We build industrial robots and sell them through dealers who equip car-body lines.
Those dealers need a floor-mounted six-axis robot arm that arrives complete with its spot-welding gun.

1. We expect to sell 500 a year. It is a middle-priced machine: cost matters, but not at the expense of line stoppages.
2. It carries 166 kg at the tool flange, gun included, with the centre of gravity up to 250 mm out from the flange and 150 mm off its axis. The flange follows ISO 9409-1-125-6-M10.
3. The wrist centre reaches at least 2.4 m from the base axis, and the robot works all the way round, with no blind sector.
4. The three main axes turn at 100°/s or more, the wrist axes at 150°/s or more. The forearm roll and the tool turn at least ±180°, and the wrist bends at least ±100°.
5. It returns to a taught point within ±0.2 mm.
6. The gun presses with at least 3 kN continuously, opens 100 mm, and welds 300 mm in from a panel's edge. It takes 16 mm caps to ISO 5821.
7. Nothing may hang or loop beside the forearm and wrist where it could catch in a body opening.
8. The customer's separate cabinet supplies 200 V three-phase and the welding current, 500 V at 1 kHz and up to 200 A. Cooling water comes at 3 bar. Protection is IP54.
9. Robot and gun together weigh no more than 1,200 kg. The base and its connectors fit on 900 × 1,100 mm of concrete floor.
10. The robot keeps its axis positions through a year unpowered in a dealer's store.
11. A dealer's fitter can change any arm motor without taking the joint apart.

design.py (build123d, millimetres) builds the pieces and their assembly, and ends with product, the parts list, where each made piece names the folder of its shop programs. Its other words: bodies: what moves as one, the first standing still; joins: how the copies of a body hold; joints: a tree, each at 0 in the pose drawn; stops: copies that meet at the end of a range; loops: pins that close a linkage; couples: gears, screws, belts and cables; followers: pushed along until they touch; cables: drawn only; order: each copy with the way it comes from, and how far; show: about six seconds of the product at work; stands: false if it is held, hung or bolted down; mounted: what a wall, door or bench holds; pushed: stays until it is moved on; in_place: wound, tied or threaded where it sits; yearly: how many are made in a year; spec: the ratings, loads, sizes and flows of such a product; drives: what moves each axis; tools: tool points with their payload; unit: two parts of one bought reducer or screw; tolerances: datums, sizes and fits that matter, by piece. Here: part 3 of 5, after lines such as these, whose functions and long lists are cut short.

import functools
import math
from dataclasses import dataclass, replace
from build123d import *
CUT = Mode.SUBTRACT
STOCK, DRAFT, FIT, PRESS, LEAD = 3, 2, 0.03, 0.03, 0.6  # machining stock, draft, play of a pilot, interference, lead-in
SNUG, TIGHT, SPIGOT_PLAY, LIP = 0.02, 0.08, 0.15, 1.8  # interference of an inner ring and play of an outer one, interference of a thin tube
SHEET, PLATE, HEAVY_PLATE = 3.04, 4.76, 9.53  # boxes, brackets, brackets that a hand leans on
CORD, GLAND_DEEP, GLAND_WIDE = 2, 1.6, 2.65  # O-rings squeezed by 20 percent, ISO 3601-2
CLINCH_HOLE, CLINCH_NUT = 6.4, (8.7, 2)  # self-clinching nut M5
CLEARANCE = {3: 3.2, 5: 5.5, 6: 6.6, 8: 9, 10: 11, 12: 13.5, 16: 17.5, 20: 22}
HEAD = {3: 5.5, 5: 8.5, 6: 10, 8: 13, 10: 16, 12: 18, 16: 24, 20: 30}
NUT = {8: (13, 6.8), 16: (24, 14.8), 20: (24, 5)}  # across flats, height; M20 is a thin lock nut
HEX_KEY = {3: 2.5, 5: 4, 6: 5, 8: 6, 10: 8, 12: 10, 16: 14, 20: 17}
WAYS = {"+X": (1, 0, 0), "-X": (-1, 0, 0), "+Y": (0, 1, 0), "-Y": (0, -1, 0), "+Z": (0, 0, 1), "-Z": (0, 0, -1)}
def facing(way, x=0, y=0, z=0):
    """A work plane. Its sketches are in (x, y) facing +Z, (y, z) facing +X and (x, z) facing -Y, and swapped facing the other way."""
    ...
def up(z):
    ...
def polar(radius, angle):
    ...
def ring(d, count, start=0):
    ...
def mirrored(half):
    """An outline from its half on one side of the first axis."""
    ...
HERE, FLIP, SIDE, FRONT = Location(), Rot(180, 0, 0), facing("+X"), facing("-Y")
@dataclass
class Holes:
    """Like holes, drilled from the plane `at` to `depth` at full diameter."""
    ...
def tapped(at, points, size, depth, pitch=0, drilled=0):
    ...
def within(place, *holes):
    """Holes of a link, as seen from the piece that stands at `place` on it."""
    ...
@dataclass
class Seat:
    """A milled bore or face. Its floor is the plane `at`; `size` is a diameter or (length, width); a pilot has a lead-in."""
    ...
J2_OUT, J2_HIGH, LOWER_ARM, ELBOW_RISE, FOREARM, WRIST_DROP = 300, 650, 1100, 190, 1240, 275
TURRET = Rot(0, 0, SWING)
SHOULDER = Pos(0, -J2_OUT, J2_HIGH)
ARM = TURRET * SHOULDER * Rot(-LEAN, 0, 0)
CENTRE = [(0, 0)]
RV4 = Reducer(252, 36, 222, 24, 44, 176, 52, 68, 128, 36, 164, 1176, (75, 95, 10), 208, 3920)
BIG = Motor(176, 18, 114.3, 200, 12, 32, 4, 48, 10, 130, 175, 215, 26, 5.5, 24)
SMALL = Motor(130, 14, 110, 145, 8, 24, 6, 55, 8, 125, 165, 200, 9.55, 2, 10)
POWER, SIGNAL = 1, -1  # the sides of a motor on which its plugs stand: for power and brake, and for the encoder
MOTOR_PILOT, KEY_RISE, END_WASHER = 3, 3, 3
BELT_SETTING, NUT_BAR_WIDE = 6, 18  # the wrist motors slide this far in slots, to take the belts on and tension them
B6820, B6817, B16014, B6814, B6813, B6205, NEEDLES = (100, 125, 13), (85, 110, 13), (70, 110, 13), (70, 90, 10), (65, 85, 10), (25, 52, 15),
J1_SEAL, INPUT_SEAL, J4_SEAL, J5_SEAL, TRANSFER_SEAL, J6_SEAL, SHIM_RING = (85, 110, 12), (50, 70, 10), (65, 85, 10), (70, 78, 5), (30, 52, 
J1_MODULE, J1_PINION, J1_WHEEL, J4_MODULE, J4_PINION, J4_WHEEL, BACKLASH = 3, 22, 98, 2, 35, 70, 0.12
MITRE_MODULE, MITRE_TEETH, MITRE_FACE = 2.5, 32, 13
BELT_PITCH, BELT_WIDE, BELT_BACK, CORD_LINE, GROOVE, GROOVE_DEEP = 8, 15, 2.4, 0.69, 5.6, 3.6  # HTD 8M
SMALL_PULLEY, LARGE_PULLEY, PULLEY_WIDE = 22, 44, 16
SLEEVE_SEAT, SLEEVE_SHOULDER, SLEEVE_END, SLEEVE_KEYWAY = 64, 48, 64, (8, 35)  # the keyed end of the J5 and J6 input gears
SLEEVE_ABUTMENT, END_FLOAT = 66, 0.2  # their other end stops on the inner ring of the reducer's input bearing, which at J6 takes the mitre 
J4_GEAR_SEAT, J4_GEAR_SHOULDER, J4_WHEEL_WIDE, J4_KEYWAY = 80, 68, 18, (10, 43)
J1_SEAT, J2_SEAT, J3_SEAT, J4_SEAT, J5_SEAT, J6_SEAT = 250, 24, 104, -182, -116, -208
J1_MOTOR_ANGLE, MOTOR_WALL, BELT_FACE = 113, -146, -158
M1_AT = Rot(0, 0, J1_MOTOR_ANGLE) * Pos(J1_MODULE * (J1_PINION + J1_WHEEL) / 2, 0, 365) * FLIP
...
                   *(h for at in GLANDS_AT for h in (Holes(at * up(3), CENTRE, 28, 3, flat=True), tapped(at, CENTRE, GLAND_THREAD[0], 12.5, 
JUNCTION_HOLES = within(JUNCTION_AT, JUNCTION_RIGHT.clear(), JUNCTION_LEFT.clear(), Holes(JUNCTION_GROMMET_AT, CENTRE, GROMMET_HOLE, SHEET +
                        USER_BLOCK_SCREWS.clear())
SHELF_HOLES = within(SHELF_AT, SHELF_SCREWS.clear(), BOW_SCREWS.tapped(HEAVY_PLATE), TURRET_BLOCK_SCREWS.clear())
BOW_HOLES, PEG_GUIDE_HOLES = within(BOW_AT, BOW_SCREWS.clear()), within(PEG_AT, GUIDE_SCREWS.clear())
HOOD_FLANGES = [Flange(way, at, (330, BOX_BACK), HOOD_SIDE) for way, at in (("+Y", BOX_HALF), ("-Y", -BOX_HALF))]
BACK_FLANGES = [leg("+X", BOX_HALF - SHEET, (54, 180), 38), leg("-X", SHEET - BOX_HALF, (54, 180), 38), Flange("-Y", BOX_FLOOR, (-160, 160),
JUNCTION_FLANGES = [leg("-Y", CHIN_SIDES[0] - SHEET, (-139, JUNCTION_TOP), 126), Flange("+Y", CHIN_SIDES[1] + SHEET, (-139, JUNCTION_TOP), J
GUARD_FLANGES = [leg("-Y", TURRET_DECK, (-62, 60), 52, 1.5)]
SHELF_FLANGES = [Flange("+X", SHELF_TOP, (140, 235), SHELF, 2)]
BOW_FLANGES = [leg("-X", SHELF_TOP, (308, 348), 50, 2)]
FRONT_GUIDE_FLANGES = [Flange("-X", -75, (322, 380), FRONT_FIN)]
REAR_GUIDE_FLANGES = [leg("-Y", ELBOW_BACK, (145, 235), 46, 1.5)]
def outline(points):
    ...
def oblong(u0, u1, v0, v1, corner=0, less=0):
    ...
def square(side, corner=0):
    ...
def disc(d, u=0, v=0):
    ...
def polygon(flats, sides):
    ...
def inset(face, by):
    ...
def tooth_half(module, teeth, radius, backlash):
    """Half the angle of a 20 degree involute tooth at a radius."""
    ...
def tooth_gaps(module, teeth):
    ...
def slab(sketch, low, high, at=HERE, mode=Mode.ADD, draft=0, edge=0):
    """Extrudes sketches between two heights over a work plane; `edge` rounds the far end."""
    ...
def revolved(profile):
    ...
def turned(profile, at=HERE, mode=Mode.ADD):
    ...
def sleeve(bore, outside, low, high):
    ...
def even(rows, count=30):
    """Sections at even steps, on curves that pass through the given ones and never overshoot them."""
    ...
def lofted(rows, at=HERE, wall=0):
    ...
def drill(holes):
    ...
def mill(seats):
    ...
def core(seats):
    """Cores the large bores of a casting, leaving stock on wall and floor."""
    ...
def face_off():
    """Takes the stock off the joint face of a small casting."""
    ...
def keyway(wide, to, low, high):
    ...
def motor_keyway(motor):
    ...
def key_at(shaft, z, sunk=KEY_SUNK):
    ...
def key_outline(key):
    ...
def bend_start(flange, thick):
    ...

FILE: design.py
def root_line(flange, thick):
    """The two corners of a plate at which a flange starts."""
    return [(bend_start(flange, thick), s)[::1 if "X" in flange.way else -1] for s in flange.span]


def fold(flanges, thick):
    for f in flanges:
        out, along = Vector(WAYS[f.way]), Vector(WAYS["+Y" if "X" in f.way else "+X"])
        root, outside = out * bend_start(f, thick) * sum(out), (f.radius + 1) * thick
        edge = Face(Wire.make_polygon([root + along * s + Vector(0, 0, z) for s, z in ((f.span[0], 0), (f.span[1], 0), (f.span[1], thick), (f.span[0], thick))]))
        revolve(edge, Axis(root + Vector(0, 0, outside), out.cross(Vector(0, 0, 1))), 90)
        middle = Plane(root + out * (outside - thick / 2), along, along.cross(Vector(0, 0, 1)))
        slab(outline([(f.span[0], outside), (f.span[1], outside), *f.shape]), -thick / 2, thick / 2, Location(middle))


def machined(casting, seats, holes):
    with BuildPart() as part:
        add(casting, clean=False)
        mill(seats)
        drill(holes)
    return part.part


def faced(casting, holes):
    with BuildPart() as part:
        add(casting, clean=False)
        face_off()
        drill(holes)
    return part.part


def gland(bore, start):
    """The groove for an O-ring on a spigot that enters this bore."""
    return sleeve(bore - 2 * GLAND_DEEP, bore + 1, start, start + GLAND_WIDE)


def round_piece(profile, holes=(), groove=None):
    with BuildPart() as part:
        turned(profile)
        if groove:
            turned(groove, mode=CUT)
        drill(holes)
    return part.part


def sheet_piece(sketch, thick, holes, flanges=(), windows=()):
    with BuildPart() as part:
        slab(sketch, 0, thick)
        for window in windows:
            slab(window, 0, thick, mode=CUT)
        fold(flanges, thick)
        drill(holes)
    return part.part


# Base
@functools.cache
def base_body():
    with BuildPart() as part:
        slab(outline(FOOT), -STOCK, FOOT_THICK, draft=DRAFT)
        turned(BASE_DRUM)
        slab(oblong(*BASE_BLOCK), -STOCK, BLOCK_HIGH, draft=1.2, edge=3)
        slab(oblong(*DATUM_PAD), -STOCK, FOOT_THICK + 8, draft=1.2)
        slab(oblong(*BASE_NECK), -STOCK, NECK_HIGH, draft=1.2, edge=3)
        turned([(0, DECK + 9), (358, DECK + 9), (362, 202), (0, 202)], mode=CUT)
    return part.part


@functools.cache
def base_casting():
    with BuildPart() as part:
        add(base_body())
        turned(BASE_ROOM, mode=CUT)
        slab(outline(BLOCK_ROOM), -10, BLOCK_HIGH - 20, mode=CUT, draft=1.5)
        slab(oblong(*NECK_ROOM), -10, NECK_ROOF, mode=CUT, draft=1.5, edge=8)
        turned([(0, DECK - 40), (76, DECK - 40), (72, DECK + 3), (292, DECK + 3), (294, DECK + 10), (0, DECK + 10)], mode=CUT)
    return part.part


def make_base():
    return machined(base_casting(), BASE_SEATS, BASE_HOLES)


def make_stop_peg():
    return milled_plate(outline(STOP_PEG), -LIP_HALF, LIP_HALF, PEG_HOLES, PEG_SEATS, FRONT)


def make_peg_guide():
    slot = oblong(-PEG_TRAVEL - SHOE_HALF, PEG_TRAVEL + SHOE_HALF, -PEG_HALF - 1, PEG_HALF + 1, 1)
    return sheet_piece(oblong(*PEG_GUIDE), GUIDE_THICK, PEG_GUIDE_HOLES, windows=[slot])


def make_connector_hood():
    top = outline([*root_line(HOOD_FLANGES[1], SHEET), *root_line(HOOD_FLANGES[0], SHEET)[::-1]])
    window = Pos(LID_AT.position.Y, LID_AT.position.X) * Rot(0, 0, 90) * oblong(*TUB, less=-1)
    return sheet_piece(top, SHEET, HOOD_HOLES, HOOD_FLANGES, [window])


def make_connector_plate():
    right, left, low = (bend_start(f, SHEET) for f in BACK_FLANGES)
    return sheet_piece(oblong(left, right, low, NECK_HIGH - 1), SHEET, BACK_HOLES, BACK_FLANGES, [Pos(*p) * oblong(*INLET_WINDOW) for p in INLETS])


def make_battery_lid():
    return sheet_piece(oblong(*LID), PLATE, within(LID_AT, LID_SCREWS.clear()))


@functools.cache
def board_box_body():
    with BuildPart() as part:
        slab(oblong(*LID), -STOCK, TUB_FLANGE, draft=DRAFT)
        slab(oblong(*TUB), 0, TUB_DEEP, draft=1.5, edge=6)
    return part.part


def board_box_casting():
    with BuildPart() as part:
        add(board_box_body())
        slab(oblong(*TUB_ROOM), -STOCK, TUB_DEEP - COVER_WALL, mode=CUT, draft=1.5, edge=2)
        for place in BASE_BOARD.places:
            turned([(0, -BOARD_THICK), (8, -BOARD_THICK), (9, -10), (0, -10)], TUB_AT.inverse() * place)
    return part.part


def make_board_box():
    _, wide, deep = RING_GLAND
    groove = Face(oblong(*LID_GROOVE, less=-wide / 2).outer_wire(), [oblong(*LID_GROOVE, less=wide / 2).outer_wire()])
    with BuildPart() as part:
        add(faced(board_box_casting(), TUB_HOLES), clean=False)
        slab(groove, 0, deep, mode=CUT)
    return part.part


def make_encoder_board():
    return sheet_piece(oblong(*BOARD), BOARD_THICK, [*within(BASE_BOARD_AT, BASE_BOARD.clear()), CELL_HOLDER_HOLES])


def make_j1_cable_tube():
    return round_piece(J1_TUBE)


# Turret
@functools.cache
def turret_casting():
    with BuildPart() as part:
        turned(TURRET_DRUM)
        slab([disc(48, *p) for p in SCALLOPS], J1_SEAT + 9, PLATFORM_LOW - 5, mode=CUT)
        slab(square(200, 25), -61, STOCK, M1_AT * FLIP)  # pad of the J1 motor
        slab(square(196, 12), STOCK, 40, M1_AT * FLIP, CUT)
        slab(disc(112), 55, 79, M1_AT, edge=8)
        slab(outline(APRON), APRON_LOW - STOCK, PLATFORM_TOP - 1)
        slab(oblong(150, PLATFORM_SIDE + STOCK, -70, 70, 6), PLATFORM_LOW + 1, PLATFORM_TOP - 1)
        turned(SHOULDER_BARREL, SHOULDER * SIDE)
        slab(outline(CHEEK_WEB), CHEEK_BACK + 4, 10, SIDE, edge=8)
        slab(outline(INNER_WEB), 0, 72, SIDE, edge=8)
        slab(disc(LUG_D, *LOWER_PIVOT), 0, LUG_FACE + STOCK, SIDE)
        slab(oblong(LOWER_PIVOT[0] - 34, LOWER_PIVOT[0] + 34, PLATFORM_TOP - 10, LOWER_PIVOT[1]), 58, LUG_FACE - 1, SIDE)
        slab(disc(38, 48, 524), 400, 446, FRONT, edge=4)  # boss for a lifting eye
        slab(disc(46), -24, 0, J2_BUFFERS_AT[0], edge=2)  # bosses of the J2 buffers
        slab(oblong(-23, 23, -23, 52, 6), -75, 0, J2_BUFFERS_AT[1], edge=2)
        slab(outline(J2_LUG), J2_LUG_BACK, J2_LUG_FACE, J2_LUG_AT)  # lug for the J2 locking pin, on a foot
        slab(outline(J2_LUG_FOOT), 4, J2_LUG_BACK + 2, J2_LUG_AT)
        slab(oblong(*CHEEK_LEDGE), CHEEK_BACK + 6, 8, SIDE)
        turned(GEAR_CHAMBER, mode=CUT)
        turned(BARREL_POCKET, SHOULDER * SIDE, CUT)
        slab(outline(WEB_ROOM), 0, 50, SIDE, CUT)
        slab(Pos(*LOWER_PIVOT) * oblong(-21, 21, -62, 21, 20), -30, 101, SIDE, CUT, edge=8)
        slab(outline(CHEEK_POCKET), CHEEK_BACK - 5, -22, SIDE, CUT, edge=6)
        core(TURRET_SEATS)
    return part.part


def make_turret():
    return machined(turret_casting(), TURRET_SEATS, TURRET_HOLES)


def spur_gear(blank, module, teeth, key=None, holes=()):
    low, high = min(p[1] for p in blank), max(p[1] for p in blank)
    with BuildPart() as part:
        turned(blank)
        slab(tooth_gaps(module, teeth), low, high, mode=CUT)
        if key:
            keyway(*key, low, high)
        drill(holes)
    return part.part


def make_j1_centre_gear():
    return spur_gear(J1_WHEEL_BLANK, J1_MODULE, J1_WHEEL, holes=J1_WHEEL_HOLES)


def make_j1_pinion():
    return spur_gear(J1_PINION_BLANK, J1_MODULE, J1_PINION, motor_keyway(BIG))


def make_stop_block():
    with BuildPart() as part:
        slab(outline(STOP_BLOCK), -STOP_THICK / 2, STOP_THICK / 2)
        drill(STOP_HOLES)
    return part.part


def make_cable_guard():
    return sheet_piece(outline([*root_line(GUARD_FLANGES[0], PLATE), *GUARD]), PLATE, within(GUARD_AT, GUARD_SCREWS.clear()), GUARD_FLANGES)


def make_harness_shelf():
    return sheet_piece(outline([*root_line(SHELF_FLANGES[0], HEAVY_PLATE), *SHELF_LEG]), HEAVY_PLATE, SHELF_HOLES, SHELF_FLANGES)


def make_harness_bow():
    return sheet_piece(outline([*root_line(BOW_FLANGES[0], HEAVY_PLATE), *BOW]), HEAVY_PLATE, BOW_HOLES, BOW_FLANGES)


# Balancer
@functools.cache
def bracket_casting():
    with BuildPart() as part:
        slab(outline(BRACKET), -STOCK, BRACKET_THICK - 4, draft=DRAFT, edge=4)
        slab(outline(BRACKET_RIB), BRACKET_THICK - 10, BRACKET_THICK - 0.5, draft=DRAFT, edge=2)
        slab(disc(88), -STOCK, BRACKET_THICK, draft=DRAFT, edge=3)
    return part.part


def make_balancer_bracket():
    return machined(bracket_casting(), BRACKET_SEATS, BRACKET_HOLES)


def eye_outline():
    with BuildSketch() as sketch:
        Circle(EYE_D / 2)
        Rectangle(EYE_NECK, EYE_TOP, align=(Align.CENTER, Align.MIN))
        fillet(sketch.vertices().filter_by(lambda v: 1 < v.Y < EYE_TOP - 1), 12)
        fillet(sketch.vertices().group_by(Axis.Y)[-1], 4)
    return sketch.face()


EYE_SEATS = [Seat(up(-EYE_WIDE / 2 - 0.5), NEEDLE_SEAT, EYE_WIDE + 0.5, pilot=True, through=True)]


def make_rod_eye():
    sketch = eye_outline()
    with BuildPart() as part:
        slab(sketch, -EYE_WIDE / 2, EYE_WIDE / 2)
        mill(EYE_SEATS)
        drill(EYE_HOLES)
    return part.part


def make_needle_spacer():
    return round_piece(sleeve(*NEEDLE_SPACER))


def make_lower_pin():
    return round_piece(LOWER_PIN, LOWER_PIN_HOLES)


def make_upper_pin():
    return round_piece(UPPER_PIN, UPPER_PIN_HOLES)


def make_pin_keeper():
    return sheet_piece(oblong(*KEEPER), PLATE, within(KEEPER_AT, KEEPER_SCREWS.clear()), windows=[disc(12)])


# Lower arm
@functools.cache
def arm_casting():
    with BuildPart() as part:
        add(lofted(ARM_ROWS))
        turned(ELBOW_HUB, up(LOWER_ARM) * SIDE * Rot(0, 0, 90))
        slab(square(420), 0, 120, HEAD_AT, CUT)
        for pad, at in ((UPPER_PAD, UPPER_PAD_AT), (LOWER_PAD, LOWER_PAD_AT)):
            slab(oblong(*pad, less=-3), -16, 0, at, edge=2)
        slab(disc(52), -8, 0, ARM_BOSS_AT, edge=1)
        slab(outline(EAR), *EAR_SIDES[1:], J3_AXIS)
        slab(outline(EAR_TOOTH), *EAR_SIDES[:2], J3_AXIS)
        room = lofted([(z - 5, max(x0, ARM_PLATE - 10), *rest) for z, x0, *rest in ARM_ROWS], wall=ARM_WALL)
        head = up(LOWER_ARM) * SIDE * Rot(0, 0, 90) * revolved([(0, 100), (216, 100), (216, 232), (272, 250), (272, 320), (0, 320)])
        add(room.split(Plane.XY.offset(LOWER_ARM - 44), Keep.BOTTOM).cut(head), mode=CUT)
        slab(outline(ARM_SKIRT), ARM_PLATE, 320, SIDE, CUT)
        slab(outline(ARM_FOOT), 60, ARM_PLATE + 30, SIDE, CUT)
        turned(SHOULDER_HUB, SIDE)
        slab(oblong(*HEEL), STOP_PLANE - 16, STOP_PLANE + 20, HEEL_AT, edge=3)
        slab(outline(SPUR), -BUFFER[0] / 2 - 2, BUFFER[0] / 2 + 2, J3_AXIS * SPUR_AT)
        slab(disc(HUB_POCKET), J2_CARRIER.at.position.X + 2, HUB_TOP + 1, SIDE, CUT)
        turned([(0, -188), (80, -188), (80, FORK[0] - 4, 3), (44, FORK[0] - 4), (44, FORK[0] + STOCK), (0, FORK[0] + STOCK)], KEEPER_AT)
        slab(oblong(*KEEPER, less=-4), FORK[1] + 4, STOCK, KEEPER_AT, edge=2)
        slab(disc(HEAD_POCKET, 0, LOWER_ARM), J3_CARRIER.at.position.X + 2, 320, SIDE, CUT)
        slab(disc(56, 224, 25), LOWER_ARM - 145, LOWER_ARM - 50, mode=CUT)  # the core's upper print
        core(ARM_SEATS)
    return part.part


def make_lower_arm():
    return machined(arm_casting(), ARM_SEATS, ARM_HOLES + FORK_HOLES)


def make_shoulder_cover():
    return sheet_piece(disc(SHOULDER_COVER_D), SHEET, within(SHOULDER_COVER_AT, SHOULDER_SCREWS.clear()))


def make_elbow_cover():
    return sheet_piece(oblong(*ELBOW_COVER), SHEET, within(HEAD_AT, ELBOW_SCREWS.clear()))


def make_upper_harness_plate():
    return sheet_piece(oblong(*UPPER_PAD), PLATE, within(UPPER_PAD_AT, UPPER_CLAMPS.clear()))


def make_lower_harness_plate():
    return sheet_piece(oblong(*LOWER_PAD), PLATE, within(LOWER_PAD_AT, LOWER_CLAMPS.clear()))


# Elbow
@functools.cache
def elbow_casting():
    with BuildPart() as part:
        turned(ELBOW_BARREL, SIDE)
        turned(ELBOW_DRUM, facing("+Y", z=ELBOW_RISE))
        slab(square(SMALL.square + 4, 14), ELBOW_FRONT - STOCK - M4_AT.position.Y, STOCK, M4_AT * FLIP)
        slab(outline(ELBOW_WEB), 87, 111, SIDE, edge=8)
        slab(disc(80, *LIFTING_EYE), 90, 119, SIDE, edge=4)
        slab(disc(58, *LIFTING_EYE), 70, 120, SIDE, CUT)
        slab(outline(ELBOW_CHIN), *CHIN_SIDES, SIDE)
        turned(CHIN_BOSS, facing("+X", CHIN_SIDES[1], *CHIN_BOSS_AT))
        for at, head, foot, (root, step) in ((FOLD_LUG_AT, FOLD_LUG, FOLD_FOOT, FOLD_SIDES), (RAISE_LUG_AT, RAISE_LUG, RAISE_FOOT, RAISE_SIDES)):
            slab(outline(foot), root, step, at)
            slab(outline(head), root, LUG_TOP, at)
        slab(square(186, 12), STOCK, 110, M3_AT * FLIP, CUT)
        slab(outline(CHIN_ROOM), CHIN_SIDES[0] + 20, CHIN_SIDES[1] - 24, SIDE, CUT)
        turned(CRANK_CORE, SIDE, CUT)
        core(ELBOW_SEATS)
    return part.part


def make_elbow_housing():
    return machined(elbow_casting(), ELBOW_SEATS, ELBOW_HOLES)


def make_junction_box():
    left, right, low = (bend_start(f, SHEET) for f in JUNCTION_FLANGES)
    return sheet_piece(oblong(low, JUNCTION_TOP, left, right), SHEET, JUNCTION_HOLES, JUNCTION_FLANGES)


def make_front_guide():
    plate = outline([*root_line(FRONT_GUIDE_FLANGES[0], PLATE), *FRONT_GUIDE])
    return sheet_piece(plate, PLATE, within(FRONT_GUIDE_AT, FRONT_GUIDE_SCREWS.clear()), FRONT_GUIDE_FLANGES)

def make_rear_guide():
    plate = outline([*root_line(REAR_GUIDE_FLANGES[0], PLATE), *REAR_GUIDE])
    return sheet_piece(plate, PLATE, within(REAR_GUIDE_AT, REAR_GUIDE_SCREWS.clear(), ELBOW_BLOCK_SCREWS.clear()), REAR_GUIDE_FLANGES, [outline(GUIDE_WINDOW)])


def make_j4_ring():
    middle, wide, deep = RING_GLAND
    return round_piece(J4_RING, J4_RING_HOLES, sleeve(middle - wide, middle + wide, RING_BACK, RING_BACK + deep))


def make_bearing_cap():
    _, wide, deep = RING_GLAND
    return round_piece(BEARING_CAP, CAP_HOLES, sleeve(CAP_GLAND - wide, CAP_GLAND + wide, CAP_SEAT - deep, CAP_SEAT))


def make_j4_gear():
    return spur_gear(J4_WHEEL_BLANK, J4_MODULE, J4_WHEEL, J4_KEYWAY)


def make_j4_pinion():
    return spur_gear(J4_PINION_BLANK, J4_MODULE, J4_PINION, motor_keyway(SMALL))


def make_j4_cable_tube():
    return round_piece(J4_TUBE)


def liner(bore, seat, long, collar, high):
    """The section of a sleeve that is glued into its seat as far as its collar, with a bell mouth there and a tapered, rounded lip at the far end."""
    outside = seat - GLUE_PLAY
    return [(outside - 2, -long, 0.4), (outside, -long, 0.4), (outside, 0), (collar, 0), (collar, high, 0.5), (bore, high, (collar - bore) / 2 - 1), (bore, 8 - long, 20)]


def make_j4_liner():
    return round_piece(liner(*J4_LINER))


# Forearm
@functools.cache
def forearm_casting():
    with BuildPart() as room:
        add(facing("+Y") * lofted(even(FOREARM_ROWS), wall=FOREARM_WALL).split(Plane.XY.offset(J4_FACE - J4_END_WALL), Keep.BOTTOM))
        slab(Pos(FOREARM_WALL + 2, 0) * outline(WRIST_ROOM), -200, 200, SIDE, CUT)
    with BuildPart() as part:
        add(lofted(even(FOREARM_ROWS), facing("+Y")))
        slab(outline(WRIST_ROOM), J5_SEAT + STOCK, 200, SIDE, CUT)
        add(room.part, mode=CUT)
        turned(WRIST_CHEEK, SIDE)
        slab(outline(BELT_PAD), BELT_FACE - STOCK, MOTOR_WALL + 2 * STOCK, SIDE)
        slab(outline(WINDOW_RIM), WINDOW_FACE - 20, WINDOW_FACE, SIDE)
        slab(oblong(*CARRIER_BOSS), -62, STOCK, CARRIER_AT)
        turned(CLAMP_POST, BUNDLE_CLAMP_AT)
        slab(outline(SIDE_WINDOW), 20, 120, SIDE, CUT)
        core(FOREARM_SEATS)
        slab(disc(J4_SEAL[0] - 2 * STOCK - 1), J4_FACE - 45, J4_FACE + 10, facing("+Y"), CUT)
    return part.part


def motor_slots():
    half, wide = (CLEARANCE[SMALL.screw] + BELT_SETTING) / 2, CLEARANCE[SMALL.screw] / 2
    return [at * Pos(side * MOTOR_HOLE, 0) * oblong(-half, half, -wide, wide, wide) for at in NUT_BARS_AT for side in (-1, 1)]


def make_forearm():
    slots = motor_slots()
    with BuildPart() as part:
        add(machined(forearm_casting(), FOREARM_SEATS + MOTOR_BACK_FACES, FOREARM_HOLES), clean=False)
        add([extrude(slot, BELT_FACE - MOTOR_WALL, mode=Mode.PRIVATE) for slot in slots], mode=CUT, clean=False)
    return part.part


def make_nut_bar():
    half = NUT_BAR_WIDE / 2
    return sheet_piece(oblong(-MOTOR_HOLE - half, MOTOR_HOLE + half, -half, half, half - 1), HEAVY_PLATE, NUT_BAR_HOLES)


def pulley_grooves(teeth):
    rim = teeth * BELT_PITCH / math.pi / 2 - CORD_LINE
    groove = oblong(rim - GROOVE_DEEP, rim + GROOVE, -GROOVE / 2, GROOVE / 2, GROOVE / 2)
    return [Rot(0, 0, 360 * k / teeth) * groove for k in range(teeth)]


def large_pulley(blank, key):
    with BuildPart() as part:
        turned(blank)
        slab(pulley_grooves(LARGE_PULLEY), 0, PULLEY_WIDE, mode=CUT)
        keyway(*key, blank[0][1], blank[-1][1])
    return part.part


def make_j5_pulley():
    return large_pulley(J5_PULLEY_BLANK, SLEEVE_KEYWAY)


def make_j6_pulley():
    return large_pulley(J6_PULLEY_BLANK, motor_keyway(SMALL))


def cable_mouth(middle, wide, high):
    """A notch in a cover's wall, in (across, high), wider at the joint face."""
    return outline([(middle - wide / 2 - 4, -10), (middle + wide / 2 + 4, -10), (middle + wide / 2, high, 12), (middle - wide / 2, high, 12)])


def screw_posts(screws, high):
    for point in screws.points:
        turned([(0, -STOCK), (15, -STOCK), (15 + high * 0.06, high - 1), (0, high - 1)], Pos(*point))


@functools.cache
def belt_cover_body():
    with BuildPart() as part:
        slab(outline(BELT_FLANGE), -STOCK, BELT_FLANGE_THICK, draft=DRAFT)
        slab(outline(BELT_DOME), 0, BELT_HIGH, draft=DRAFT, edge=12)
    return part.part


def belt_cover_casting():
    with BuildPart() as part:
        add(belt_cover_body())
        slab(inset(outline(BELT_DOME), COVER_WALL), -STOCK, BELT_HIGH - COVER_WALL, mode=CUT, draft=DRAFT, edge=8)
    return part.part


def make_belt_cover():
    return faced(belt_cover_casting(), BELT_COVER_HOLES)


@functools.cache
def motor_cover_body():
    with BuildPart() as part:
        slab(outline(MOTOR_COVER), -STOCK, MOTOR_COVER_HIGH, draft=1.5, edge=3)
        slab(oblong(*MOTOR_COVER_LUG), -STOCK, 24, draft=1.5, edge=3)
    return part.part


def motor_cover_casting():
    with BuildPart() as part:
        add(motor_cover_body())
        slab(inset(outline(MOTOR_COVER), COVER_WALL), -STOCK, MOTOR_COVER_HIGH - COVER_WALL, mode=CUT, draft=1.5)
        slab(oblong(*MOTOR_COVER_LUG, less=COVER_WALL), -STOCK, 24 - COVER_WALL, mode=CUT, draft=1.5)
        screw_posts(MOTOR_COVER_SCREWS, MOTOR_COVER_HIGH)
        slab(cable_mouth(-10, 50, MOTOR_COVER_HIGH - COVER_WALL - 1), 150, 380, SIDE, CUT)
    return part.part


def make_motor_cover():
    return faced(motor_cover_casting(), MOTOR_COVER_HOLES)


@functools.cache
def cable_cover_body():
    with BuildPart() as part:
        add(lofted([(-STOCK, *CABLE_COVER_FOOT), (CABLE_COVER_HIGH, *CABLE_COVER_TOP)]))
        slab(oblong(*CABLE_TUNNEL), -STOCK, TUNNEL_HIGH, draft=1.5, edge=3)
    return part.part


def cable_cover_casting():
    with BuildPart() as part:
        add(cable_cover_body())
        add(lofted([(-STOCK - COVER_WALL, *CABLE_COVER_FOOT), (CABLE_COVER_HIGH - COVER_WALL, *CABLE_COVER_TOP)], wall=COVER_WALL), mode=CUT)
        slab(oblong(*CABLE_TUNNEL, less=COVER_WALL), -STOCK, TUNNEL_HIGH - COVER_WALL, mode=CUT, draft=1.5)
        screw_posts(CABLE_COVER_SCREWS, CABLE_COVER_HIGH)
        slab(cable_mouth(-9, 56, TUNNEL_HIGH - COVER_WALL - 1), 150, 180, SIDE, CUT)
    return part.part


def make_cable_cover():
    return faced(cable_cover_casting(), CABLE_COVER_HOLES)


@functools.cache
def cover_carrier_body():
    with BuildPart() as part:
        slab(outline(COVER_CARRIER), -STOCK, CARRIER_THICK, draft=DRAFT)
        slab(oblong(*CARRIER_BLOCK), 4, CARRIER_BLOCK_HIGH, draft=DRAFT, edge=2)
    return part.part


def cover_carrier_casting():
    with BuildPart() as part:
        add(cover_carrier_body())
        slab(oblong(*CARRIER_BLOCK[:4], 10, less=6), -STOCK, 55, mode=CUT, draft=DRAFT)
        slab(oblong(*CARRIER_WINDOW), -STOCK, CARRIER_THICK, mode=CUT, draft=DRAFT)
    return part.part


def make_cover_carrier():
    return faced(cover_carrier_casting(), COVER_CARRIER_HOLES)


# Wrist
@functools.cache
def wrist_casting():
    with BuildPart() as part:
        turned(WRIST_BARREL, SIDE)
        turned(WRIST_NECK)
        slab(disc(MITRE_ROOM), -50, WRIST_SIDE + 10, SIDE, CUT)
        turned(NECK_CORE, mode=CUT)
        core(WRIST_SEATS)
    return part.part


def make_wrist_body():
    return machined(wrist_casting(), WRIST_SEATS, WRIST_HOLES)


def make_wrist_cable_duct():
    return machined(round_piece(CABLE_DUCT, groove=gland(DUCT_PILOT[0], DUCT_GLAND)), DUCT_SEATS, DUCT_HOLES)


@functools.cache
def wrist_hood_body():
    return round_piece(WRIST_HOOD)


def wrist_hood_casting():
    with BuildPart() as part:
        add(wrist_hood_body())
        turned(WRIST_HOOD_ROOM, mode=CUT)
        slab(outline([(z if z > 0 else -10, u) for z, u in HOOD_MOUTH]), -110, -50, facing("+Y"), CUT)
        slab(disc(DUCT_BORE + 3, 0, DUCT_RISE), 100, 112, mode=CUT, draft=DRAFT)
    return part.part


def make_wrist_hood():
    return faced(wrist_hood_casting(), WRIST_HOOD_HOLES)


def keyed_shaft(profile, key, seats, holes=()):
    with BuildPart() as part:
        turned(profile)
        for seat in seats:
            slab(key_outline(key), 0, key[2], key_at(*seat), CUT)
        drill(holes)
    return part.part


def make_transfer_shaft():
    return keyed_shaft(TRANSFER_SHAFT, KEYSEAT, TRANSFER_KEYS, TRANSFER_HOLES)


def make_drive_tube():
    with BuildPart() as part:
        add(keyed_shaft(DRIVE_TUBE, LOW_KEY, [DRIVE_TUBE_KEY]))
        keyway(*SLEEVE_KEYWAY, 0, DRIVE_TUBE_SLOT)
    return part.part


def make_wrist_cable_tube():
    return round_piece(WRIST_TUBE)


def make_j5_liner():
    return round_piece(liner(*J5_LINER))


def make_j6_liner():
    return round_piece(liner(*J6_LINER))


def make_j6_collar():
    with BuildPart() as part:
        turned(J6_COLLAR)
        slab(oblong(*COLLAR_SLOT), -COLLAR_SLOT_DEEP, 1, COLLAR_SLOT_AT, CUT)
        drill(COLLAR_HOLES)
    return part.part


def make_tool_flange():
    return round_piece(TOOL_FLANGE, FLANGE_HOLES)


# Gun
def make_gun_adapter():
    return round_piece(GUN_ADAPTER, ADAPTER_HOLES)


def make_window_liner():
    return round_piece(liner(*WINDOW_LINER))


def milled_plate(sketch, low, high, holes, seats=(), at=HERE):
    with BuildPart() as part:
        slab(sketch, low, high, at)
        mill(seats)
        drill(holes)
    return part.part


def make_head_plate():
    return milled_plate(oblong(*HEAD_PLATE), -ADAPTER_HIGH - HEAD_THICK, -ADAPTER_HIGH, HEAD_PLATE_HOLES)


def make_side_plate():
    return milled_plate(outline(SIDE_PLATE), 0, GUN_PLATE, FRONT_PLATE_HOLES, [FRONT_RECESS])


def make_rear_side_plate():
    return milled_plate(outline(SIDE_PLATE), 0, GUN_PLATE, REAR_PLATE_HOLES, [REAR_RECESS])


@functools.cache
def make_lever_plate():
    return milled_plate(outline(LEVER), 0, LEVER_THICK, LEVER_HOLES, LEVER_SEATS)


@functools.cache
def make_gun_arm():
    with BuildPart() as part:
        slab(outline(GUN_ARM), -GUN_ARM_THICK / 2, GUN_ARM_THICK / 2, FRONT)
        mill(GUN_ARM_SEATS)
        reach = SLIT_SAW / 2
        slab(oblong(SLIT_END[0] - reach, SLIT_END[0] + reach, -2 * reach, SLIT_END[1] + reach, reach), -SLIT / 2, SLIT / 2, FRONT, CUT)
        drill(GUN_ARM_HOLES)
    return part.part


def make_insulator():
    return milled_plate(outline(INSULATOR), 0, INSULATOR_THICK, INSULATOR_HOLES)


def make_jaw_insulator():
    return milled_plate(outline(INSULATOR), 0, JAW_INSULATOR, JAW_INSULATOR_HOLES)


def make_electrode_holder():
    with BuildPart() as part:
        turned(HOLDER)
        drill(HOLDER_HOLES)
        turned([(0, 3), (SHANK_SEAT_D - TAPER * (SHANK_SEAT - 3), 3), (SHANK_SEAT_D, SHANK_SEAT), (0, SHANK_SEAT)], SHANK_AT, CUT)
    return part.part


def make_water_head():
    return machined(round_piece(WATER_HEAD), WATER_HEAD_SEATS, WATER_HEAD_HOLES)


def make_water_tube():
    return round_piece(sleeve(*WATER_TUBE))


def make_tube_foot():
    return round_piece(TUBE_FOOT, TUBE_FOOT_HOLES)


def make_cap_tube():
    return round_piece(sleeve(*CAP_TUBE))


def make_electrode_shank():
    return round_piece(SHANK)


TRUNNION_BLANK = [(0, -TRUNNION_LONG), (SMALL_PIN - FIT, -TRUNNION_LONG, -1), (SMALL_PIN - FIT, 0), (65, 0), (65, TRUNNION_THICK), (0, TRUNNION_THICK)]


def make_trunnion():
    with BuildPart() as part:
        turned(TRUNNION_BLANK)
        slab(oblong(*TRUNNION_FLANGE), -TRUNNION_LONG, TRUNNION_THICK, mode=Mode.INTERSECT)
        drill(TRUNNION_HOLES)
    return part.part


def make_pivot_pin():
    return round_piece(PIVOT_PIN, PIVOT_PIN_HOLES)


def make_pivot_cap():
    return sheet_piece(disc(PIVOT_CAP_D), PLATE, within(PIVOT_AT, PIVOT_SCREWS.clear()))

def make_pinch_guard():
    return sheet_piece(oblong(*PINCH_GUARD), PLATE, within(PIVOT_AT, PINCH_SCREWS.clear()))


def make_bus_bar():
    return sheet_piece(oblong(*BUS_BAR), BUS_THICK, BUS_HOLES)


# Bought drives
def race(rv):
    """Outside diameter and width of a reducer's main bearings."""
    return rv.race or rv.carrier + (rv.case - rv.carrier) // 2, rv.spigot - 4


def make_reducer_case(rv, *sets):
    bore, wide = race(rv)
    groove = -rv.spigot / 2
    with BuildPart() as part:
        turned([(bore, -rv.spigot), (rv.case - SPIGOT_PLAY, -rv.spigot, -1), (rv.case - SPIGOT_PLAY, 0), (rv.d, 0, -1), (rv.d, rv.flange, -1), (rv.case, rv.flange), (rv.case, rv.nose, -1), (bore, rv.nose),
                (bore, rv.nose - 8 - wide), (rv.carrier + 2, rv.nose - 8 - wide), (rv.carrier + 2, wide - rv.spigot), (bore, wide - rv.spigot)])
        turned(sleeve(rv.case - 4.8, rv.case + 1, groove - 2, groove + 2), mode=CUT)
        drill([Holes(up(rv.flange), screws.points, CLEARANCE[screws.size], rv.flange, flat=True) for screws in sets])
    return part.part


def carrier_holes(rv, screws, at):
    dowel = Holes(CARRIER_DOWELS[screws], CENTRE, SMALL_DOWEL[0] + FIT, SMALL_DOWEL[1] / 2 + 1)
    return within(at, replace(screws.clear(), flat=True) if screws.grip > rv.face else screws.tapped(), dowel)


def make_reducer_carrier(rv, screws, at):
    with BuildPart() as part:
        turned([(rv.bore, -rv.spigot), (rv.carrier - FIT, -rv.spigot), (rv.carrier - FIT, rv.nose + 1), (rv.carrier - SPIGOT_PLAY, rv.nose + 1),
                (rv.carrier - SPIGOT_PLAY, rv.face, -LEAD), (rv.bore, rv.face)])
        if rv.input_bearing:
            slab(disc(rv.input_bearing[1]), -rv.spigot, rv.input_bearing[2] - rv.spigot, mode=CUT)
        slab([disc(rv.crank_gear // 3, *p) for p in ring(rv.crank_circle, 3)], -rv.spigot, rv.flange / 2, mode=CUT)
        turned(sleeve(rv.face_ring - GLAND_WIDE, rv.face_ring + GLAND_WIDE, rv.face - GLAND_DEEP, rv.face), mode=CUT)
        drill(carrier_holes(rv, screws, at))
    return part.part


def make_reducer_crank(rv):
    """A crankshaft with its spur gear; teeth and eccentrics aren't drawn"""
    shaft, front, back = rv.crank_gear // 3, -rv.spigot - 3, -rv.spigot - (18 if rv.spigot > 20 else 11)
    return round_piece([(0, rv.flange / 2), (shaft, rv.flange / 2), (shaft, front), (rv.crank_gear, front), (rv.crank_gear, back), (shaft, back), (shaft, back - 2), (0, back - 2)])


def cranks(rv, at):
    crank = make_reducer_crank(rv)
    return [at * Pos(*p) * crank for p in ring(rv.crank_circle, 3)]


def main_bearings(rv, at):
    outside, wide = race(rv)
    bearing = round_piece(sleeve(rv.carrier + FIT, outside, 0, wide))
    return [at * up(z) * bearing for z in (-rv.spigot, rv.nose - 8 - wide)]


def make_lip_seal(bore, outside, wide, lip=0.1):
    middle = (bore + outside) / 2
    return round_piece([(outside, 0), (outside, wide), (bore + 1.5, wide), (bore - lip, wide - 2), (bore - lip, wide - 3), (middle, wide - 2.5), (middle + 2, 0)])


def make_output_seal(rv):
    return make_lip_seal(rv.carrier, race(rv)[0], 7, LIP)


def make_o_ring(middle, cord=CORD):
    with BuildPart() as part:
        Torus(middle / 2, cord / 2)
    return part.part


def make_lid_o_ring():
    path = oblong(*LID_GROOVE).outer_wire()
    with BuildPart() as part:
        with BuildSketch(Plane(path @ 0, z_dir=path % 0)):
            Circle(RING_CORD / 2)
        sweep(path=path)
    return part.part


def make_case_o_ring(rv):
    return make_o_ring(rv.case - 2.4, 3)


def make_input_bearing(rv):
    bore, outside, wide = rv.input_bearing
    return round_piece(sleeve(bore + 2 * FIT, outside, -rv.spigot, wide - rv.spigot))


J1_INPUT_HOLES = within(J1_INPUT_AT, replace(J1_WHEEL_SCREWS.tapped(), tap_depth=14, depth=14.5, flat=True))


def make_j1_input_gear():
    pilot = J1_WHEEL_BORE - FIT
    return round_piece([(92, -9), (100, -9), (100, -23), (128, -23), (128, -46), (112, -46), (112, -55), (150, -55), (150, -J1_WHEEL_SEAT), (pilot, -J1_WHEEL_SEAT), (pilot, -93),
                        (B6820[0] + SNUG, -93), (B6820[0] + SNUG, -106, -LEAD), (92, -106)], J1_INPUT_HOLES)


def make_j4_input_gear():
    journal, _, wide = RV4.input_bearing
    teeth, seat, end = RV4.crank_circle - RV4.crank_gear - 0.6, J4_GEAR_SEAT + 2 * PRESS, -J4_GEAR_SHOULDER - J4_WHEEL_WIDE
    with BuildPart() as part:
        turned([(RV4.bore, wide - RV4.spigot), (journal, wide - RV4.spigot, -LEAD), (journal, -RV4.spigot - 1), (teeth, -RV4.spigot - 1), (teeth, RING_BEARING + B6817[2]),
                (B6817[0] + SNUG, RING_BEARING + B6817[2]), (B6817[0] + SNUG, -J4_GEAR_SHOULDER, -0.3), (seat, -J4_GEAR_SHOULDER), (seat, end, -LEAD), (RV4.bore, end, -LEAD)])
        slab(oblong(J4_GEAR_SEAT / 2 - 2, J4_KEYWAY[1] - 0.5, -J4_KEYWAY[0] / 2, J4_KEYWAY[0] / 2, less=0.01), end + 1, -J4_GEAR_SHOULDER - 1)
    return part.part


def make_hollow_input_gear(rv, shoulder):
    bore, abutment = B6205[1] + SNUG + PRESS, -rv.spigot - END_FLOAT  # the hub that is pressed on closes the bore to a sliding fit
    with BuildPart() as part:
        turned([(bore, -4), (60, -4, -LEAD), (60, abutment), (SLEEVE_ABUTMENT, abutment), (SLEEVE_ABUTMENT, -15), (75.4, -15), (75.4, shoulder), (B6814[0] + SNUG, shoulder),
                (B6814[0] + SNUG, -SLEEVE_SHOULDER, -0.3), (SLEEVE_SEAT + 2 * PRESS, -SLEEVE_SHOULDER),
                (SLEEVE_SEAT + 2 * PRESS, -SLEEVE_END, -LEAD), (bore, -SLEEVE_END, -LEAD)])
        slab(oblong(30, SLEEVE_KEYWAY[1] - 0.5, -SLEEVE_KEYWAY[0] / 2, SLEEVE_KEYWAY[0] / 2, less=0.01), 1 - SLEEVE_END, -SLEEVE_SHOULDER - 1)
    return part.part


def make_solid_input_gear():
    with BuildPart() as part:
        turned([(BIG.shaft, BIG.shoulder, -LEAD), (INPUT_SEAL[0], BIG.shoulder), (INPUT_SEAL[0], 52, -1.5), (34, 52), (34, INPUT_GEAR_END, -1), (9, INPUT_GEAR_END), (9, BIG.tip + 1), (BIG.shaft, BIG.tip + 1)])
        keyway(*motor_keyway(BIG), BIG.shoulder, BIG.tip)
    return part.part


def motor_plug(motor, side):
    """Where the lead leaves an angled plug."""
    return Vector(30, side * (motor.square / 2 - 14), -motor.brake - 20)


def angled_plug(motor, side):
    tip = motor_plug(motor, side)
    slab(disc(24, 0, tip.Y), tip.Z - 12, -motor.brake)
    slab(disc(19, tip.Y, tip.Z), 0, tip.X, SIDE)


@functools.cache
def make_motor_stator(motor):
    journal = motor.shaft + 8 + 2 * FIT
    with BuildPart() as part:
        slab(square(motor.square, -12), -motor.flange, 0)
        slab(polygon(motor.square - 2, 8), -motor.stator, -motor.flange)
        turned([(0, 0), (motor.pilot - FIT, 0), (motor.pilot - FIT, MOTOR_PILOT, -0.5), (0, MOTOR_PILOT)])
        turned([(0, MOTOR_PILOT), (journal, MOTOR_PILOT), (journal, -20), (motor.square / 2 + 2, -20), (motor.square / 2 + 2, 14 - motor.stator), (journal, 14 - motor.stator), (journal, -motor.stator), (0, -motor.stator)], mode=CUT)
        drill([Holes(HERE, ring(motor.circle, 4, 45), CLEARANCE[motor.screw], motor.flange, flat=True)])
    return part.part


def shaft_thread(motor):
    return [tapped(up(motor.tip), CENTRE, 8, 22)]


@functools.cache
def make_motor_rotor(motor):
    journal, magnets, disc_at = motor.shaft + 8, motor.square / 2, -motor.stator - 12
    with BuildPart() as part:
        turned([(0, motor.tip), (motor.shaft - FIT, motor.tip, -LEAD), (motor.shaft - FIT, motor.shoulder), (journal, motor.shoulder), (journal, -20.1), (magnets, -20.1), (magnets, 14.1 - motor.stator),
                (journal, 14.1 - motor.stator), (journal, disc_at), (magnets + 20, disc_at), (magnets + 20, disc_at - 5), (12, disc_at - 5), (12, -motor.brake - 14), (0, -motor.brake - 14)])
        slab(oblong(8, motor.shaft / 2 + KEY_RISE, -motor.key / 2, motor.key / 2, less=0.01), motor.shoulder + 5, motor.tip - 4)
        drill(shaft_thread(motor))
    return part.part


@functools.cache
def make_motor_brake(motor):
    disc_at = -motor.stator - 12
    with BuildPart() as part:
        slab(polygon(motor.square - 4, 8), -motor.brake, -motor.stator)
        slab(disc(motor.shaft + 10), -motor.brake, -motor.stator, mode=CUT)
        slab(disc(motor.square / 2 + 24), disc_at - 5.2, disc_at + 0.2, mode=CUT)
        angled_plug(motor, POWER)
    return part.part


@functools.cache
def make_motor_encoder(motor):
    with BuildPart() as part:
        turned([(14, -motor.brake), (motor.square - 56, -motor.brake), (motor.square - 58, -motor.encoder, 6), (0, -motor.encoder), (0, -motor.brake - 16), (14, -motor.brake - 16)])
        slab(oblong(-10, 10, motor_plug(motor, SIGNAL).Y, -20), -motor.brake - 8, -motor.brake)
        angled_plug(motor, SIGNAL)
    return part.part


def make_small_pulley(start):
    rim = SMALL_PULLEY * BELT_PITCH / math.pi - 2 * CORD_LINE
    with BuildPart() as part:
        slab(disc(rim), start, start + PULLEY_WIDE)
        slab(pulley_grooves(SMALL_PULLEY), start, start + PULLEY_WIDE, mode=CUT)
        for z in (start - 1.5, start + PULLEY_WIDE):
            slab(disc(rim + 7), z, z + 1.5)
        slab(disc(40), SMALL.shoulder, SMALL.tip + 1)
        slab(disc(SMALL.shaft), 0, SMALL.tip + 1, mode=CUT)
        keyway(*motor_keyway(SMALL), 0, SMALL.tip + 1)
    return part.part


def make_belt(centres):
    """A toothed belt, drawn as its back"""
    def loop(grow):
        large, small = (teeth * BELT_PITCH / math.pi / 2 - CORD_LINE + grow for teeth in (LARGE_PULLEY, SMALL_PULLEY))
        angle = math.degrees(math.acos((large - small) / centres))
        a, d = (Vector(*polar(large, s * angle)) for s in (1, -1))
        b, c = (Vector(*polar(small, s * angle)) + Vector(centres, 0) for s in (1, -1))
        return Face(Wire([Edge.make_three_point_arc(a, (-large, 0), d), Edge.make_line(d, c), Edge.make_three_point_arc(c, (centres + small, 0), b), Edge.make_line(b, a)]))
    with BuildPart() as part:
        slab(loop(BELT_BACK), 0.5, 0.5 + BELT_WIDE)
        slab(loop(0.02), 0, PULLEY_WIDE, mode=CUT)
    return part.part


def make_mitre_gear(hub, key_to, key_from, holes=()):
    """A straight mitre gear with its apex at the origin; `hub` closes its section from the back round to the toe."""
    cone = MITRE_MODULE * MITRE_TEETH / math.sqrt(2)
    toe, root = 1 - MITRE_FACE / cone, -1.25 * MITRE_MODULE
    spot = lambda rise, side=0: Vector((cone + rise) / math.sqrt(2), side, (cone - rise) / math.sqrt(2))
    flank = [polar(cone + k * MITRE_MODULE, tooth_half(MITRE_MODULE, MITRE_TEETH * math.sqrt(2), cone + k * MITRE_MODULE, BACKLASH)) for k in (-1.5, -0.5, 0.25, 1)]
    heel = [spot(r - cone, s) for r, s in flank] + [spot(r - cone, -s) for r, s in flank[::-1]]
    tooth = Solid.make_loft([Wire.make_polygon([p * f for p in heel]) for f in (0.995, toe + 0.005)], True)
    with BuildPart() as part:
        turned([(2 * spot(root).X * toe, spot(root).Z * toe), (2 * spot(root).X, spot(root).Z), (2 * spot(2 * root).X, spot(2 * root).Z), *hub])
        add([Rot(0, 0, 360 * k / MITRE_TEETH) * tooth for k in range(MITRE_TEETH)])
        keyway(KEY[1], key_to, key_from, 90)
        drill(holes)
    return part.part


MITRE_PINION_HUB = [(42, 44.5), (42, 55), (32, 55), (32, TRANSFER_BEARINGS[0]), (JOURNAL - PRESS, TRANSFER_BEARINGS[0], -LEAD), (JOURNAL - PRESS, TRANSFER_ENDS[0]), (55, TRANSFER_ENDS[0])]
MITRE_WHEEL_HUB = [(78, 50), (78, 83), (70, 85), (B6813[0] - PRESS, 85, -LEAD), (B6813[0] - PRESS, 60), (52, 60, -LEAD), (52, 34, -LEAD), (55, 34)]
MITRE_WHEEL_HOLES = [tapped(MITRE_SET_AT * up(0.5), CENTRE, 6, 7)]


def make_key(key):
    with BuildPart() as part:
        slab(key_outline(key), 0, key[2])
        chamfer(part.edges().filter_by(Plane.XY), 0.4)
    return part.part


def raceway(bore, outside, wide, play=0):
    land = 0.7 * bore + 0.3 * outside + play
    return [(land, 0.3), (land, 0.3 * wide), (land - 2, wide / 2), (land, 0.7 * wide), (land, wide - 0.3)]


def make_inner_ring(bore, outside, wide):
    groove = raceway(bore, outside, wide)
    return round_piece([(bore, 0, -0.5), (groove[0][0], 0), *groove[1:-1], (groove[0][0], wide), (bore, wide, -0.5)])


def make_outer_ring(bore, outside, wide):
    """With its balls and seals as one ring"""
    land = 0.3 * bore + 0.7 * outside
    return round_piece([(land, 0.3), (land, 0), (outside, 0, -0.5), (outside, wide, -0.5), (land, wide), (land, wide - 0.3), *raceway(bore, outside, wide, 2 * FIT)[::-1]])


LOWER_EYE, UPPER_EYE = (TURRET * Pos(SPRING_PLANE, *LOWER_PIVOT)).position, (ARM * Pos(SPRING_PLANE, *UPPER_PIVOT)).position
SPRING_SPAN = (LOWER_EYE - UPPER_EYE).length
SPRING_AT = Location(Plane(UPPER_EYE, Plane(TURRET).x_dir, LOWER_EYE - UPPER_EYE))
EYE_AT = SPRING_AT * up(SPRING_SPAN) * FLIP * SIDE
PISTON = (108, 122)


def make_spring_cylinder():
    with BuildPart() as part:
        turned([(0, -36), (SPRING_D, -36, 20), (SPRING_D, SPRING_LONG, -3), (70, SPRING_LONG), (70, SPRING_LONG + 6), (0, SPRING_LONG + 6)])
        slab(disc(64), -SPRING_HALF, SPRING_HALF, SIDE)
        slab(disc(PIN + 4), -SPRING_HALF, SPRING_HALF, SIDE, CUT)
        for way in ("+X", "-X"):
            slab(disc(NEEDLE_SEAT), SPRING_HALF - NEEDLE_DEEP, SPRING_HALF, facing(way), CUT)
        slab(disc(96), PISTON[0] + SPRING_TRAVEL[0], PISTON[1] + SPRING_TRAVEL[1], mode=CUT)
        slab(disc(SPRING_ROD + 2 * FIT), PISTON[0], SPRING_LONG + 6, mode=CUT)
    return part.part


def make_spring_rod():
    end = SPRING_SPAN - EYE_TOP
    return round_piece([(0, PISTON[0]), (95.9, PISTON[0]), (95.9, PISTON[1]), (SPRING_ROD, PISTON[1]), (SPRING_ROD, end, -1), (ROD_STUD[0], end), (ROD_STUD[0], end + ROD_STUD[1], -1.5), (0, end + ROD_STUD[1])])


def make_actuator_body():
    with BuildPart() as part:
        slab(oblong(-46, 46, 0.3 - GUN_GAP, GUN_GAP - 0.3, 12), -95, 70)
        turned([(0, 124), (56, 124, -2), (56, 112), (68, 112, -2), (68, 92), (60, 92), (60, 70), (60, -95), (96, -95), (96, -122, -2), (80, -122), (80, -142), (0, -142)])
        slab(square(88, -18), -296, -142)
        turned([(0, -296), (86, -296), (86, -352, 10), (0, -352)])
        for z in ACTUATOR_PLUGS:
            turned([(0, 38), (38, 38), (38, 70, -4), (26, 70), (26, PLUG_RISE + 13, 9), (0, PLUG_RISE + 13)], up(z) * SIDE)
            slab(disc(20, PLUG_RISE, 0), z, z + 26)
        slab(disc(50), -GUN_STROKE, 30 + OVER_TRAVEL, mode=CUT)
        slab(disc(36 + 2 * FIT), 0, 124, mode=CUT)
        for way in ("+Y", "-Y"):
            slab(disc(SMALL_PIN + FIT), 34, GUN_GAP, facing(way), CUT)
    return part.part


def make_actuator_rod():
    with BuildPart() as part:
        turned([(0, 0), (49.9, 0), (49.9, 30), (36, 30), (36, ROD_REACH - 52), (46, ROD_REACH - 52, -2), (46, ROD_REACH - 38, -2), (32, ROD_REACH - 38), (32, ROD_REACH - 12), (0, ROD_REACH - 12)])
        slab(disc(44, 0, ROD_REACH), 0.3 - LEVER_GAP, LEVER_GAP - 0.3, FRONT)
        slab(disc(SMALL_PIN + 0.08, 0, ROD_REACH), -GUN_GAP, GUN_GAP, FRONT, CUT)
    return part.part


TRANSFORMER_HOLES = [s.tapped() for s in (FRONT_TRANSFORMER, REAR_TRANSFORMER, BUS_UPPER, UPPER_LUG, MANIFOLD_SCREWS)]


def make_transformer():
    with BuildPart() as part:
        slab(outline(TRANSFORMER), -GUN_GAP, GUN_GAP, FRONT)
        slab(oblong(-48, 48, -394, -320, 6), 130, 226, SIDE, edge=4)
        slab(oblong(146, 204, -408, -304, 4), -36, 36, FRONT)
        slab(Pos(0, -356) * polygon(40, 6), 226, 246, SIDE)
        slab(disc(32, 165, -356), 48, 52, FRONT, edge=2)
        slab(Pos(175, -356) * polygon(42, 6), -68, -48, FRONT)  # cable gland
        slab([disc(14, *p) for p in WATER_NIPPLES], -NIPPLE_TIP, -GUN_GAP, FRONT)
        drill(TRANSFORMER_HOLES)
    return part.part


def make_water_manifold():
    with BuildPart() as part:
        slab(oblong(*MANIFOLD), 0, MANIFOLD_HIGH, MANIFOLD_AT)
        for x, side, z in PORTS.values():
            slab(disc(14), MANIFOLD[3], PORT_TIP, facing("+Y" if side > 0 else "-Y", x, 0, z))
        drill([MANIFOLD_SCREWS.sunk(MANIFOLD_HIGH - MANIFOLD_SCREWS.grip), MANIFOLD_SCREWS.clear()])
    return part.part


# Small bought parts
@functools.cache
def make_screw(size, length):
    with BuildPart() as part:
        turned([(0, -length), (size, -length, -min(0.6, 0.12 * size)), (size, 0), (HEAD[size], 0), (HEAD[size], size, -0.1 * size), (0, size)])
        slab(polygon(HEX_KEY[size], 6), 0.45 * size, size, mode=CUT)
    return part.part


def fitted(screws):
    return [place * make_screw(screws.size, screws.length) for place in screws.places]


@functools.cache
def make_plug_screw(size, length):
    with BuildPart() as part:
        turned([(0, -length), (size, -length, -0.6), (size, 0), (0, 0)])
        slab(polygon(size / 2, 6), -0.4 * length, 0, mode=CUT)
    return part.part


@functools.cache
def make_washer(bore, outside, thick):
    return round_piece(sleeve(bore, outside, 0, thick))


@functools.cache
def make_nut(size):
    flats, high = NUT[size]
    with BuildPart() as part:
        slab(polygon(flats, 6), 0, high)
        turned([(size, 0), (1.16 * flats, 0, -0.1 * size), (1.16 * flats, high, -0.1 * size), (size, high)], mode=Mode.INTERSECT)
    return part.part


@functools.cache
def make_clinch_nut():
    return round_piece([(5, -0.9), (CLINCH_HOLE, -0.9), (CLINCH_HOLE, 0), (CLINCH_NUT[0], 0), CLINCH_NUT, (5, CLINCH_NUT[1])])


def make_earth_lug():
    thick, long = EARTH_LUG
    with BuildPart() as part:
        slab(oblong(-8, 8, -16, 8, 7), 0, thick)
        slab(disc(7, 0, 4), 12, long, FRONT)
        drill(within(EARTHS_AT[0], EARTH_SCREW.clear()))
    return part.part


def make_grease_nipple():
    with BuildPart() as part:
        turned([(0, -6), (10, -6, -0.6), (10, 0), (0, 0)])
        slab(polygon(11, 6), 0, 3)
        turned([(0, 1), (7, 3), (0, 3)], mode=CUT)
    return part.part


def make_dowel(d, length):
    return round_piece([(0, 0), (d, 0, -1), (d, length, -1), (0, length)])


def make_buffer():
    return round_piece([(0, -10), (8, -10, -0.6), (8, 0), (BUFFER[0], 0), (*BUFFER, 3), (0, BUFFER[1])])


def make_grommet(bore):
    return round_piece([(bore, 3), (GROMMET_HOLE + 8, 3, 2), (GROMMET_HOLE + 8, 0), (GROMMET_HOLE, 0), (GROMMET_HOLE, -SHEET), (GROMMET_HOLE + 1.4, -SHEET), (GROMMET_HOLE - 2, -SHEET - 2.5), (bore, -SHEET - 2.5)])


def make_fitting(bore, thread_long):
    """A cable gland or a bulkhead union."""
    with BuildPart() as part:
        turned([(0, -thread_long), (GLAND_THREAD[0], -thread_long, -0.6), (GLAND_THREAD[0], 0), (22, 0), (22, GLAND_HIGH, 3), (0, GLAND_HIGH)])
        slab(polygon(24, 6), 0, 6)
        slab(disc(bore), -thread_long, GLAND_HIGH, mode=CUT)
    return part.part


def make_inlet():
    """A heavy-duty socket with its keyed plug and side-entry hood."""
    with BuildPart() as part:
        slab(oblong(-35, 35, -61, 61, 6), 0, 6)
        slab(oblong(*INLET_WINDOW, less=0.5), -20, 0)
        slab(oblong(-21, 21, -46, 46, 8), 6, 72, edge=6)
        slab(disc(56, 16, 40), 0, 40, SIDE)
        drill([Holes(up(6), INLET_HOLES, CLEARANCE[5], 6, flat=True)])
    return part.part


TURRET_BLOCK_HOLES, ELBOW_BLOCK_HOLES = within(TURRET_BLOCK_AT, TURRET_BLOCK_SCREWS.tapped(), HOOD_FOOT_SCREWS.tapped()), within(ELBOW_BLOCK_AT, ELBOW_BLOCK_SCREWS.tapped())


def harness_hood(outlet):
    """The side-entry hood of a socket block, whose gland grips the harness."""
    with BuildPart() as part:
        slab(disc(HARNESS), 0, outlet.position.Z)
        turned([(0, -HOOD_D / 2), (HOOD_D, -HOOD_D / 2, HOOD_D / 2 - 1), (HOOD_D, HOOD_LONG, -2), (0, HOOD_LONG)], outlet)
    return part.part


def make_user_socket_block():
    with BuildPart() as part:
        slab(oblong(*USER_BLOCK[:5]), 0, USER_BLOCK[5], edge=6)
        drill(within(USER_BLOCK_AT, USER_BLOCK_SCREWS.tapped()))
    return part.part


def make_turret_socket_block():
    """A moulded distribution block, with the sockets at which the trunks divide into leads."""
    with BuildPart() as part:
        slab(oblong(*TURRET_BLOCK[:5]), 0, TURRET_BLOCK[5], edge=2)
        drill(TURRET_BLOCK_HOLES)
    return part.part


def make_turret_harness_hood():
    hood = harness_hood(TURRET_OUTLET)
    with BuildPart() as part:
        add(hood)
        slab(disc(HOOD_D - 2), 0, HOOD_FOOT_SCREWS.grip)
        slab(oblong(-46, 46, -9, 9, 8), -HOOD_FOOT_SCREWS.grip, 0, TURRET_HOOD_AT.inverse() * HOOD_FOOT_SCREWS.at)
        drill(within(TURRET_HOOD_AT, HOOD_FOOT_SCREWS.clear()))
    return part.part


def make_elbow_socket_block():
    """Its hood is moulded on."""
    hood, at = harness_hood(ELBOW_OUTLET), ELBOW_BLOCK_AT.inverse() * ELBOW_HOOD_AT
    with BuildPart() as part:
        slab(oblong(*ELBOW_BLOCK[:5]), 0, ELBOW_BLOCK[5], edge=6)
        slab(disc(HARNESS), -6, 0, at)
        add(at * hood)
        drill(ELBOW_BLOCK_HOLES)
    return part.part


def make_harness_clamp():
    """Band and lining as one ring"""
    with BuildPart() as part:
        slab(oblong(-CLAMP_HOLES - 9, CLAMP_HOLES + 9, -9, 9, 4), 0, 4)
        slab(disc(HARNESS + 7, 0, CLAMP_RISE), -8, 8, FRONT)
        slab(disc(HARNESS, 0, CLAMP_RISE), -8, 8, FRONT, CUT)
        drill([Holes(up(4), LOWER_CLAMPS.points, CLEARANCE[6], 4, flat=True)])
    return part.part


def make_cable_tie():
    with BuildPart() as part:
        turned(sleeve(HARNESS - 1, HARNESS + 2, -2.4, 2.4))
        slab(oblong(HARNESS / 2, HARNESS / 2 + 6, -4, 4, 1), -4, 4)
    return part.part


BUNDLE_CLAMP_HOLES = within(BUNDLE_CLAMP_AT, replace(BUNDLE_SCREW.tapped(), depth=14, flat=True))


def make_bundle_clamp():
    """Its two halves and the two screws that draw them together as one piece"""
    with BuildPart() as part:
        slab(disc(CLAMP_BAND[1]), *CLAMP_BAND[2:], FRONT)
        slab(oblong(-40, 40, -9, 9, 4), -4, 4)
        slab([disc(10, *p) for p in ring(66, 2)], -8, -4)
        slab(polygon(15, 6), 0, CLAMP_NUT)
        slab(disc(CLAMP_BAND[0]), *CLAMP_BAND[2:], FRONT, CUT)
        drill(BUNDLE_CLAMP_HOLES)
    return part.part


def make_lock_sign():
    return sheet_piece(oblong(*SIGN), 1, [])


def make_clamp_lining():
    bore = FOREARM_BUNDLE - BUNDLE_SQUEEZE
    seat, lip, near, far = CLAMP_BAND
    return round_piece([(bore, near - 3, 2), (lip, near - 3), (lip, near), (seat, near), (seat, far), (lip, far), (lip, far + 3), (bore, far + 3, 2)])


def make_cable_grip():
    return round_piece(CABLE_GRIP)


def make_diamond_pin(d, length):
    """A round shank along +z, and a head that is relieved to two lands, which look along y."""
    half, shank, head, land, waist = length / 2, d + SNUG / 2, d - DIAMOND_PLAY, DIAMOND_LAND * d, DIAMOND_WAIST * d
    relief = outline(mirrored([(waist / 2, land / 2), (land / 2, math.sqrt(head ** 2 - land ** 2) / 2 - 0.1), (land / 2, d), (d, d)]))
    with BuildPart() as part:
        turned([(0, -half), (head, -half, -1), (head, 0), (shank, 0), (shank, half, -LEAD), (0, half)])
        slab([relief, Rot(0, 0, 180) * relief], -half, 0, mode=CUT)
    return part.part


def make_jumper_lug():
    with BuildPart() as part:
        slab(oblong(-12, 16, -26, 26, 3), 0, 10)
        slab(oblong(-LUG_WIDE / 2, LUG_WIDE / 2, 0, LUG_THICK, 8), 12, LUG_MOUTH, SIDE)
        drill([Holes(up(10), TERMINAL_PAIR, CLEARANCE[8], 10, flat=True)])
    return part.part
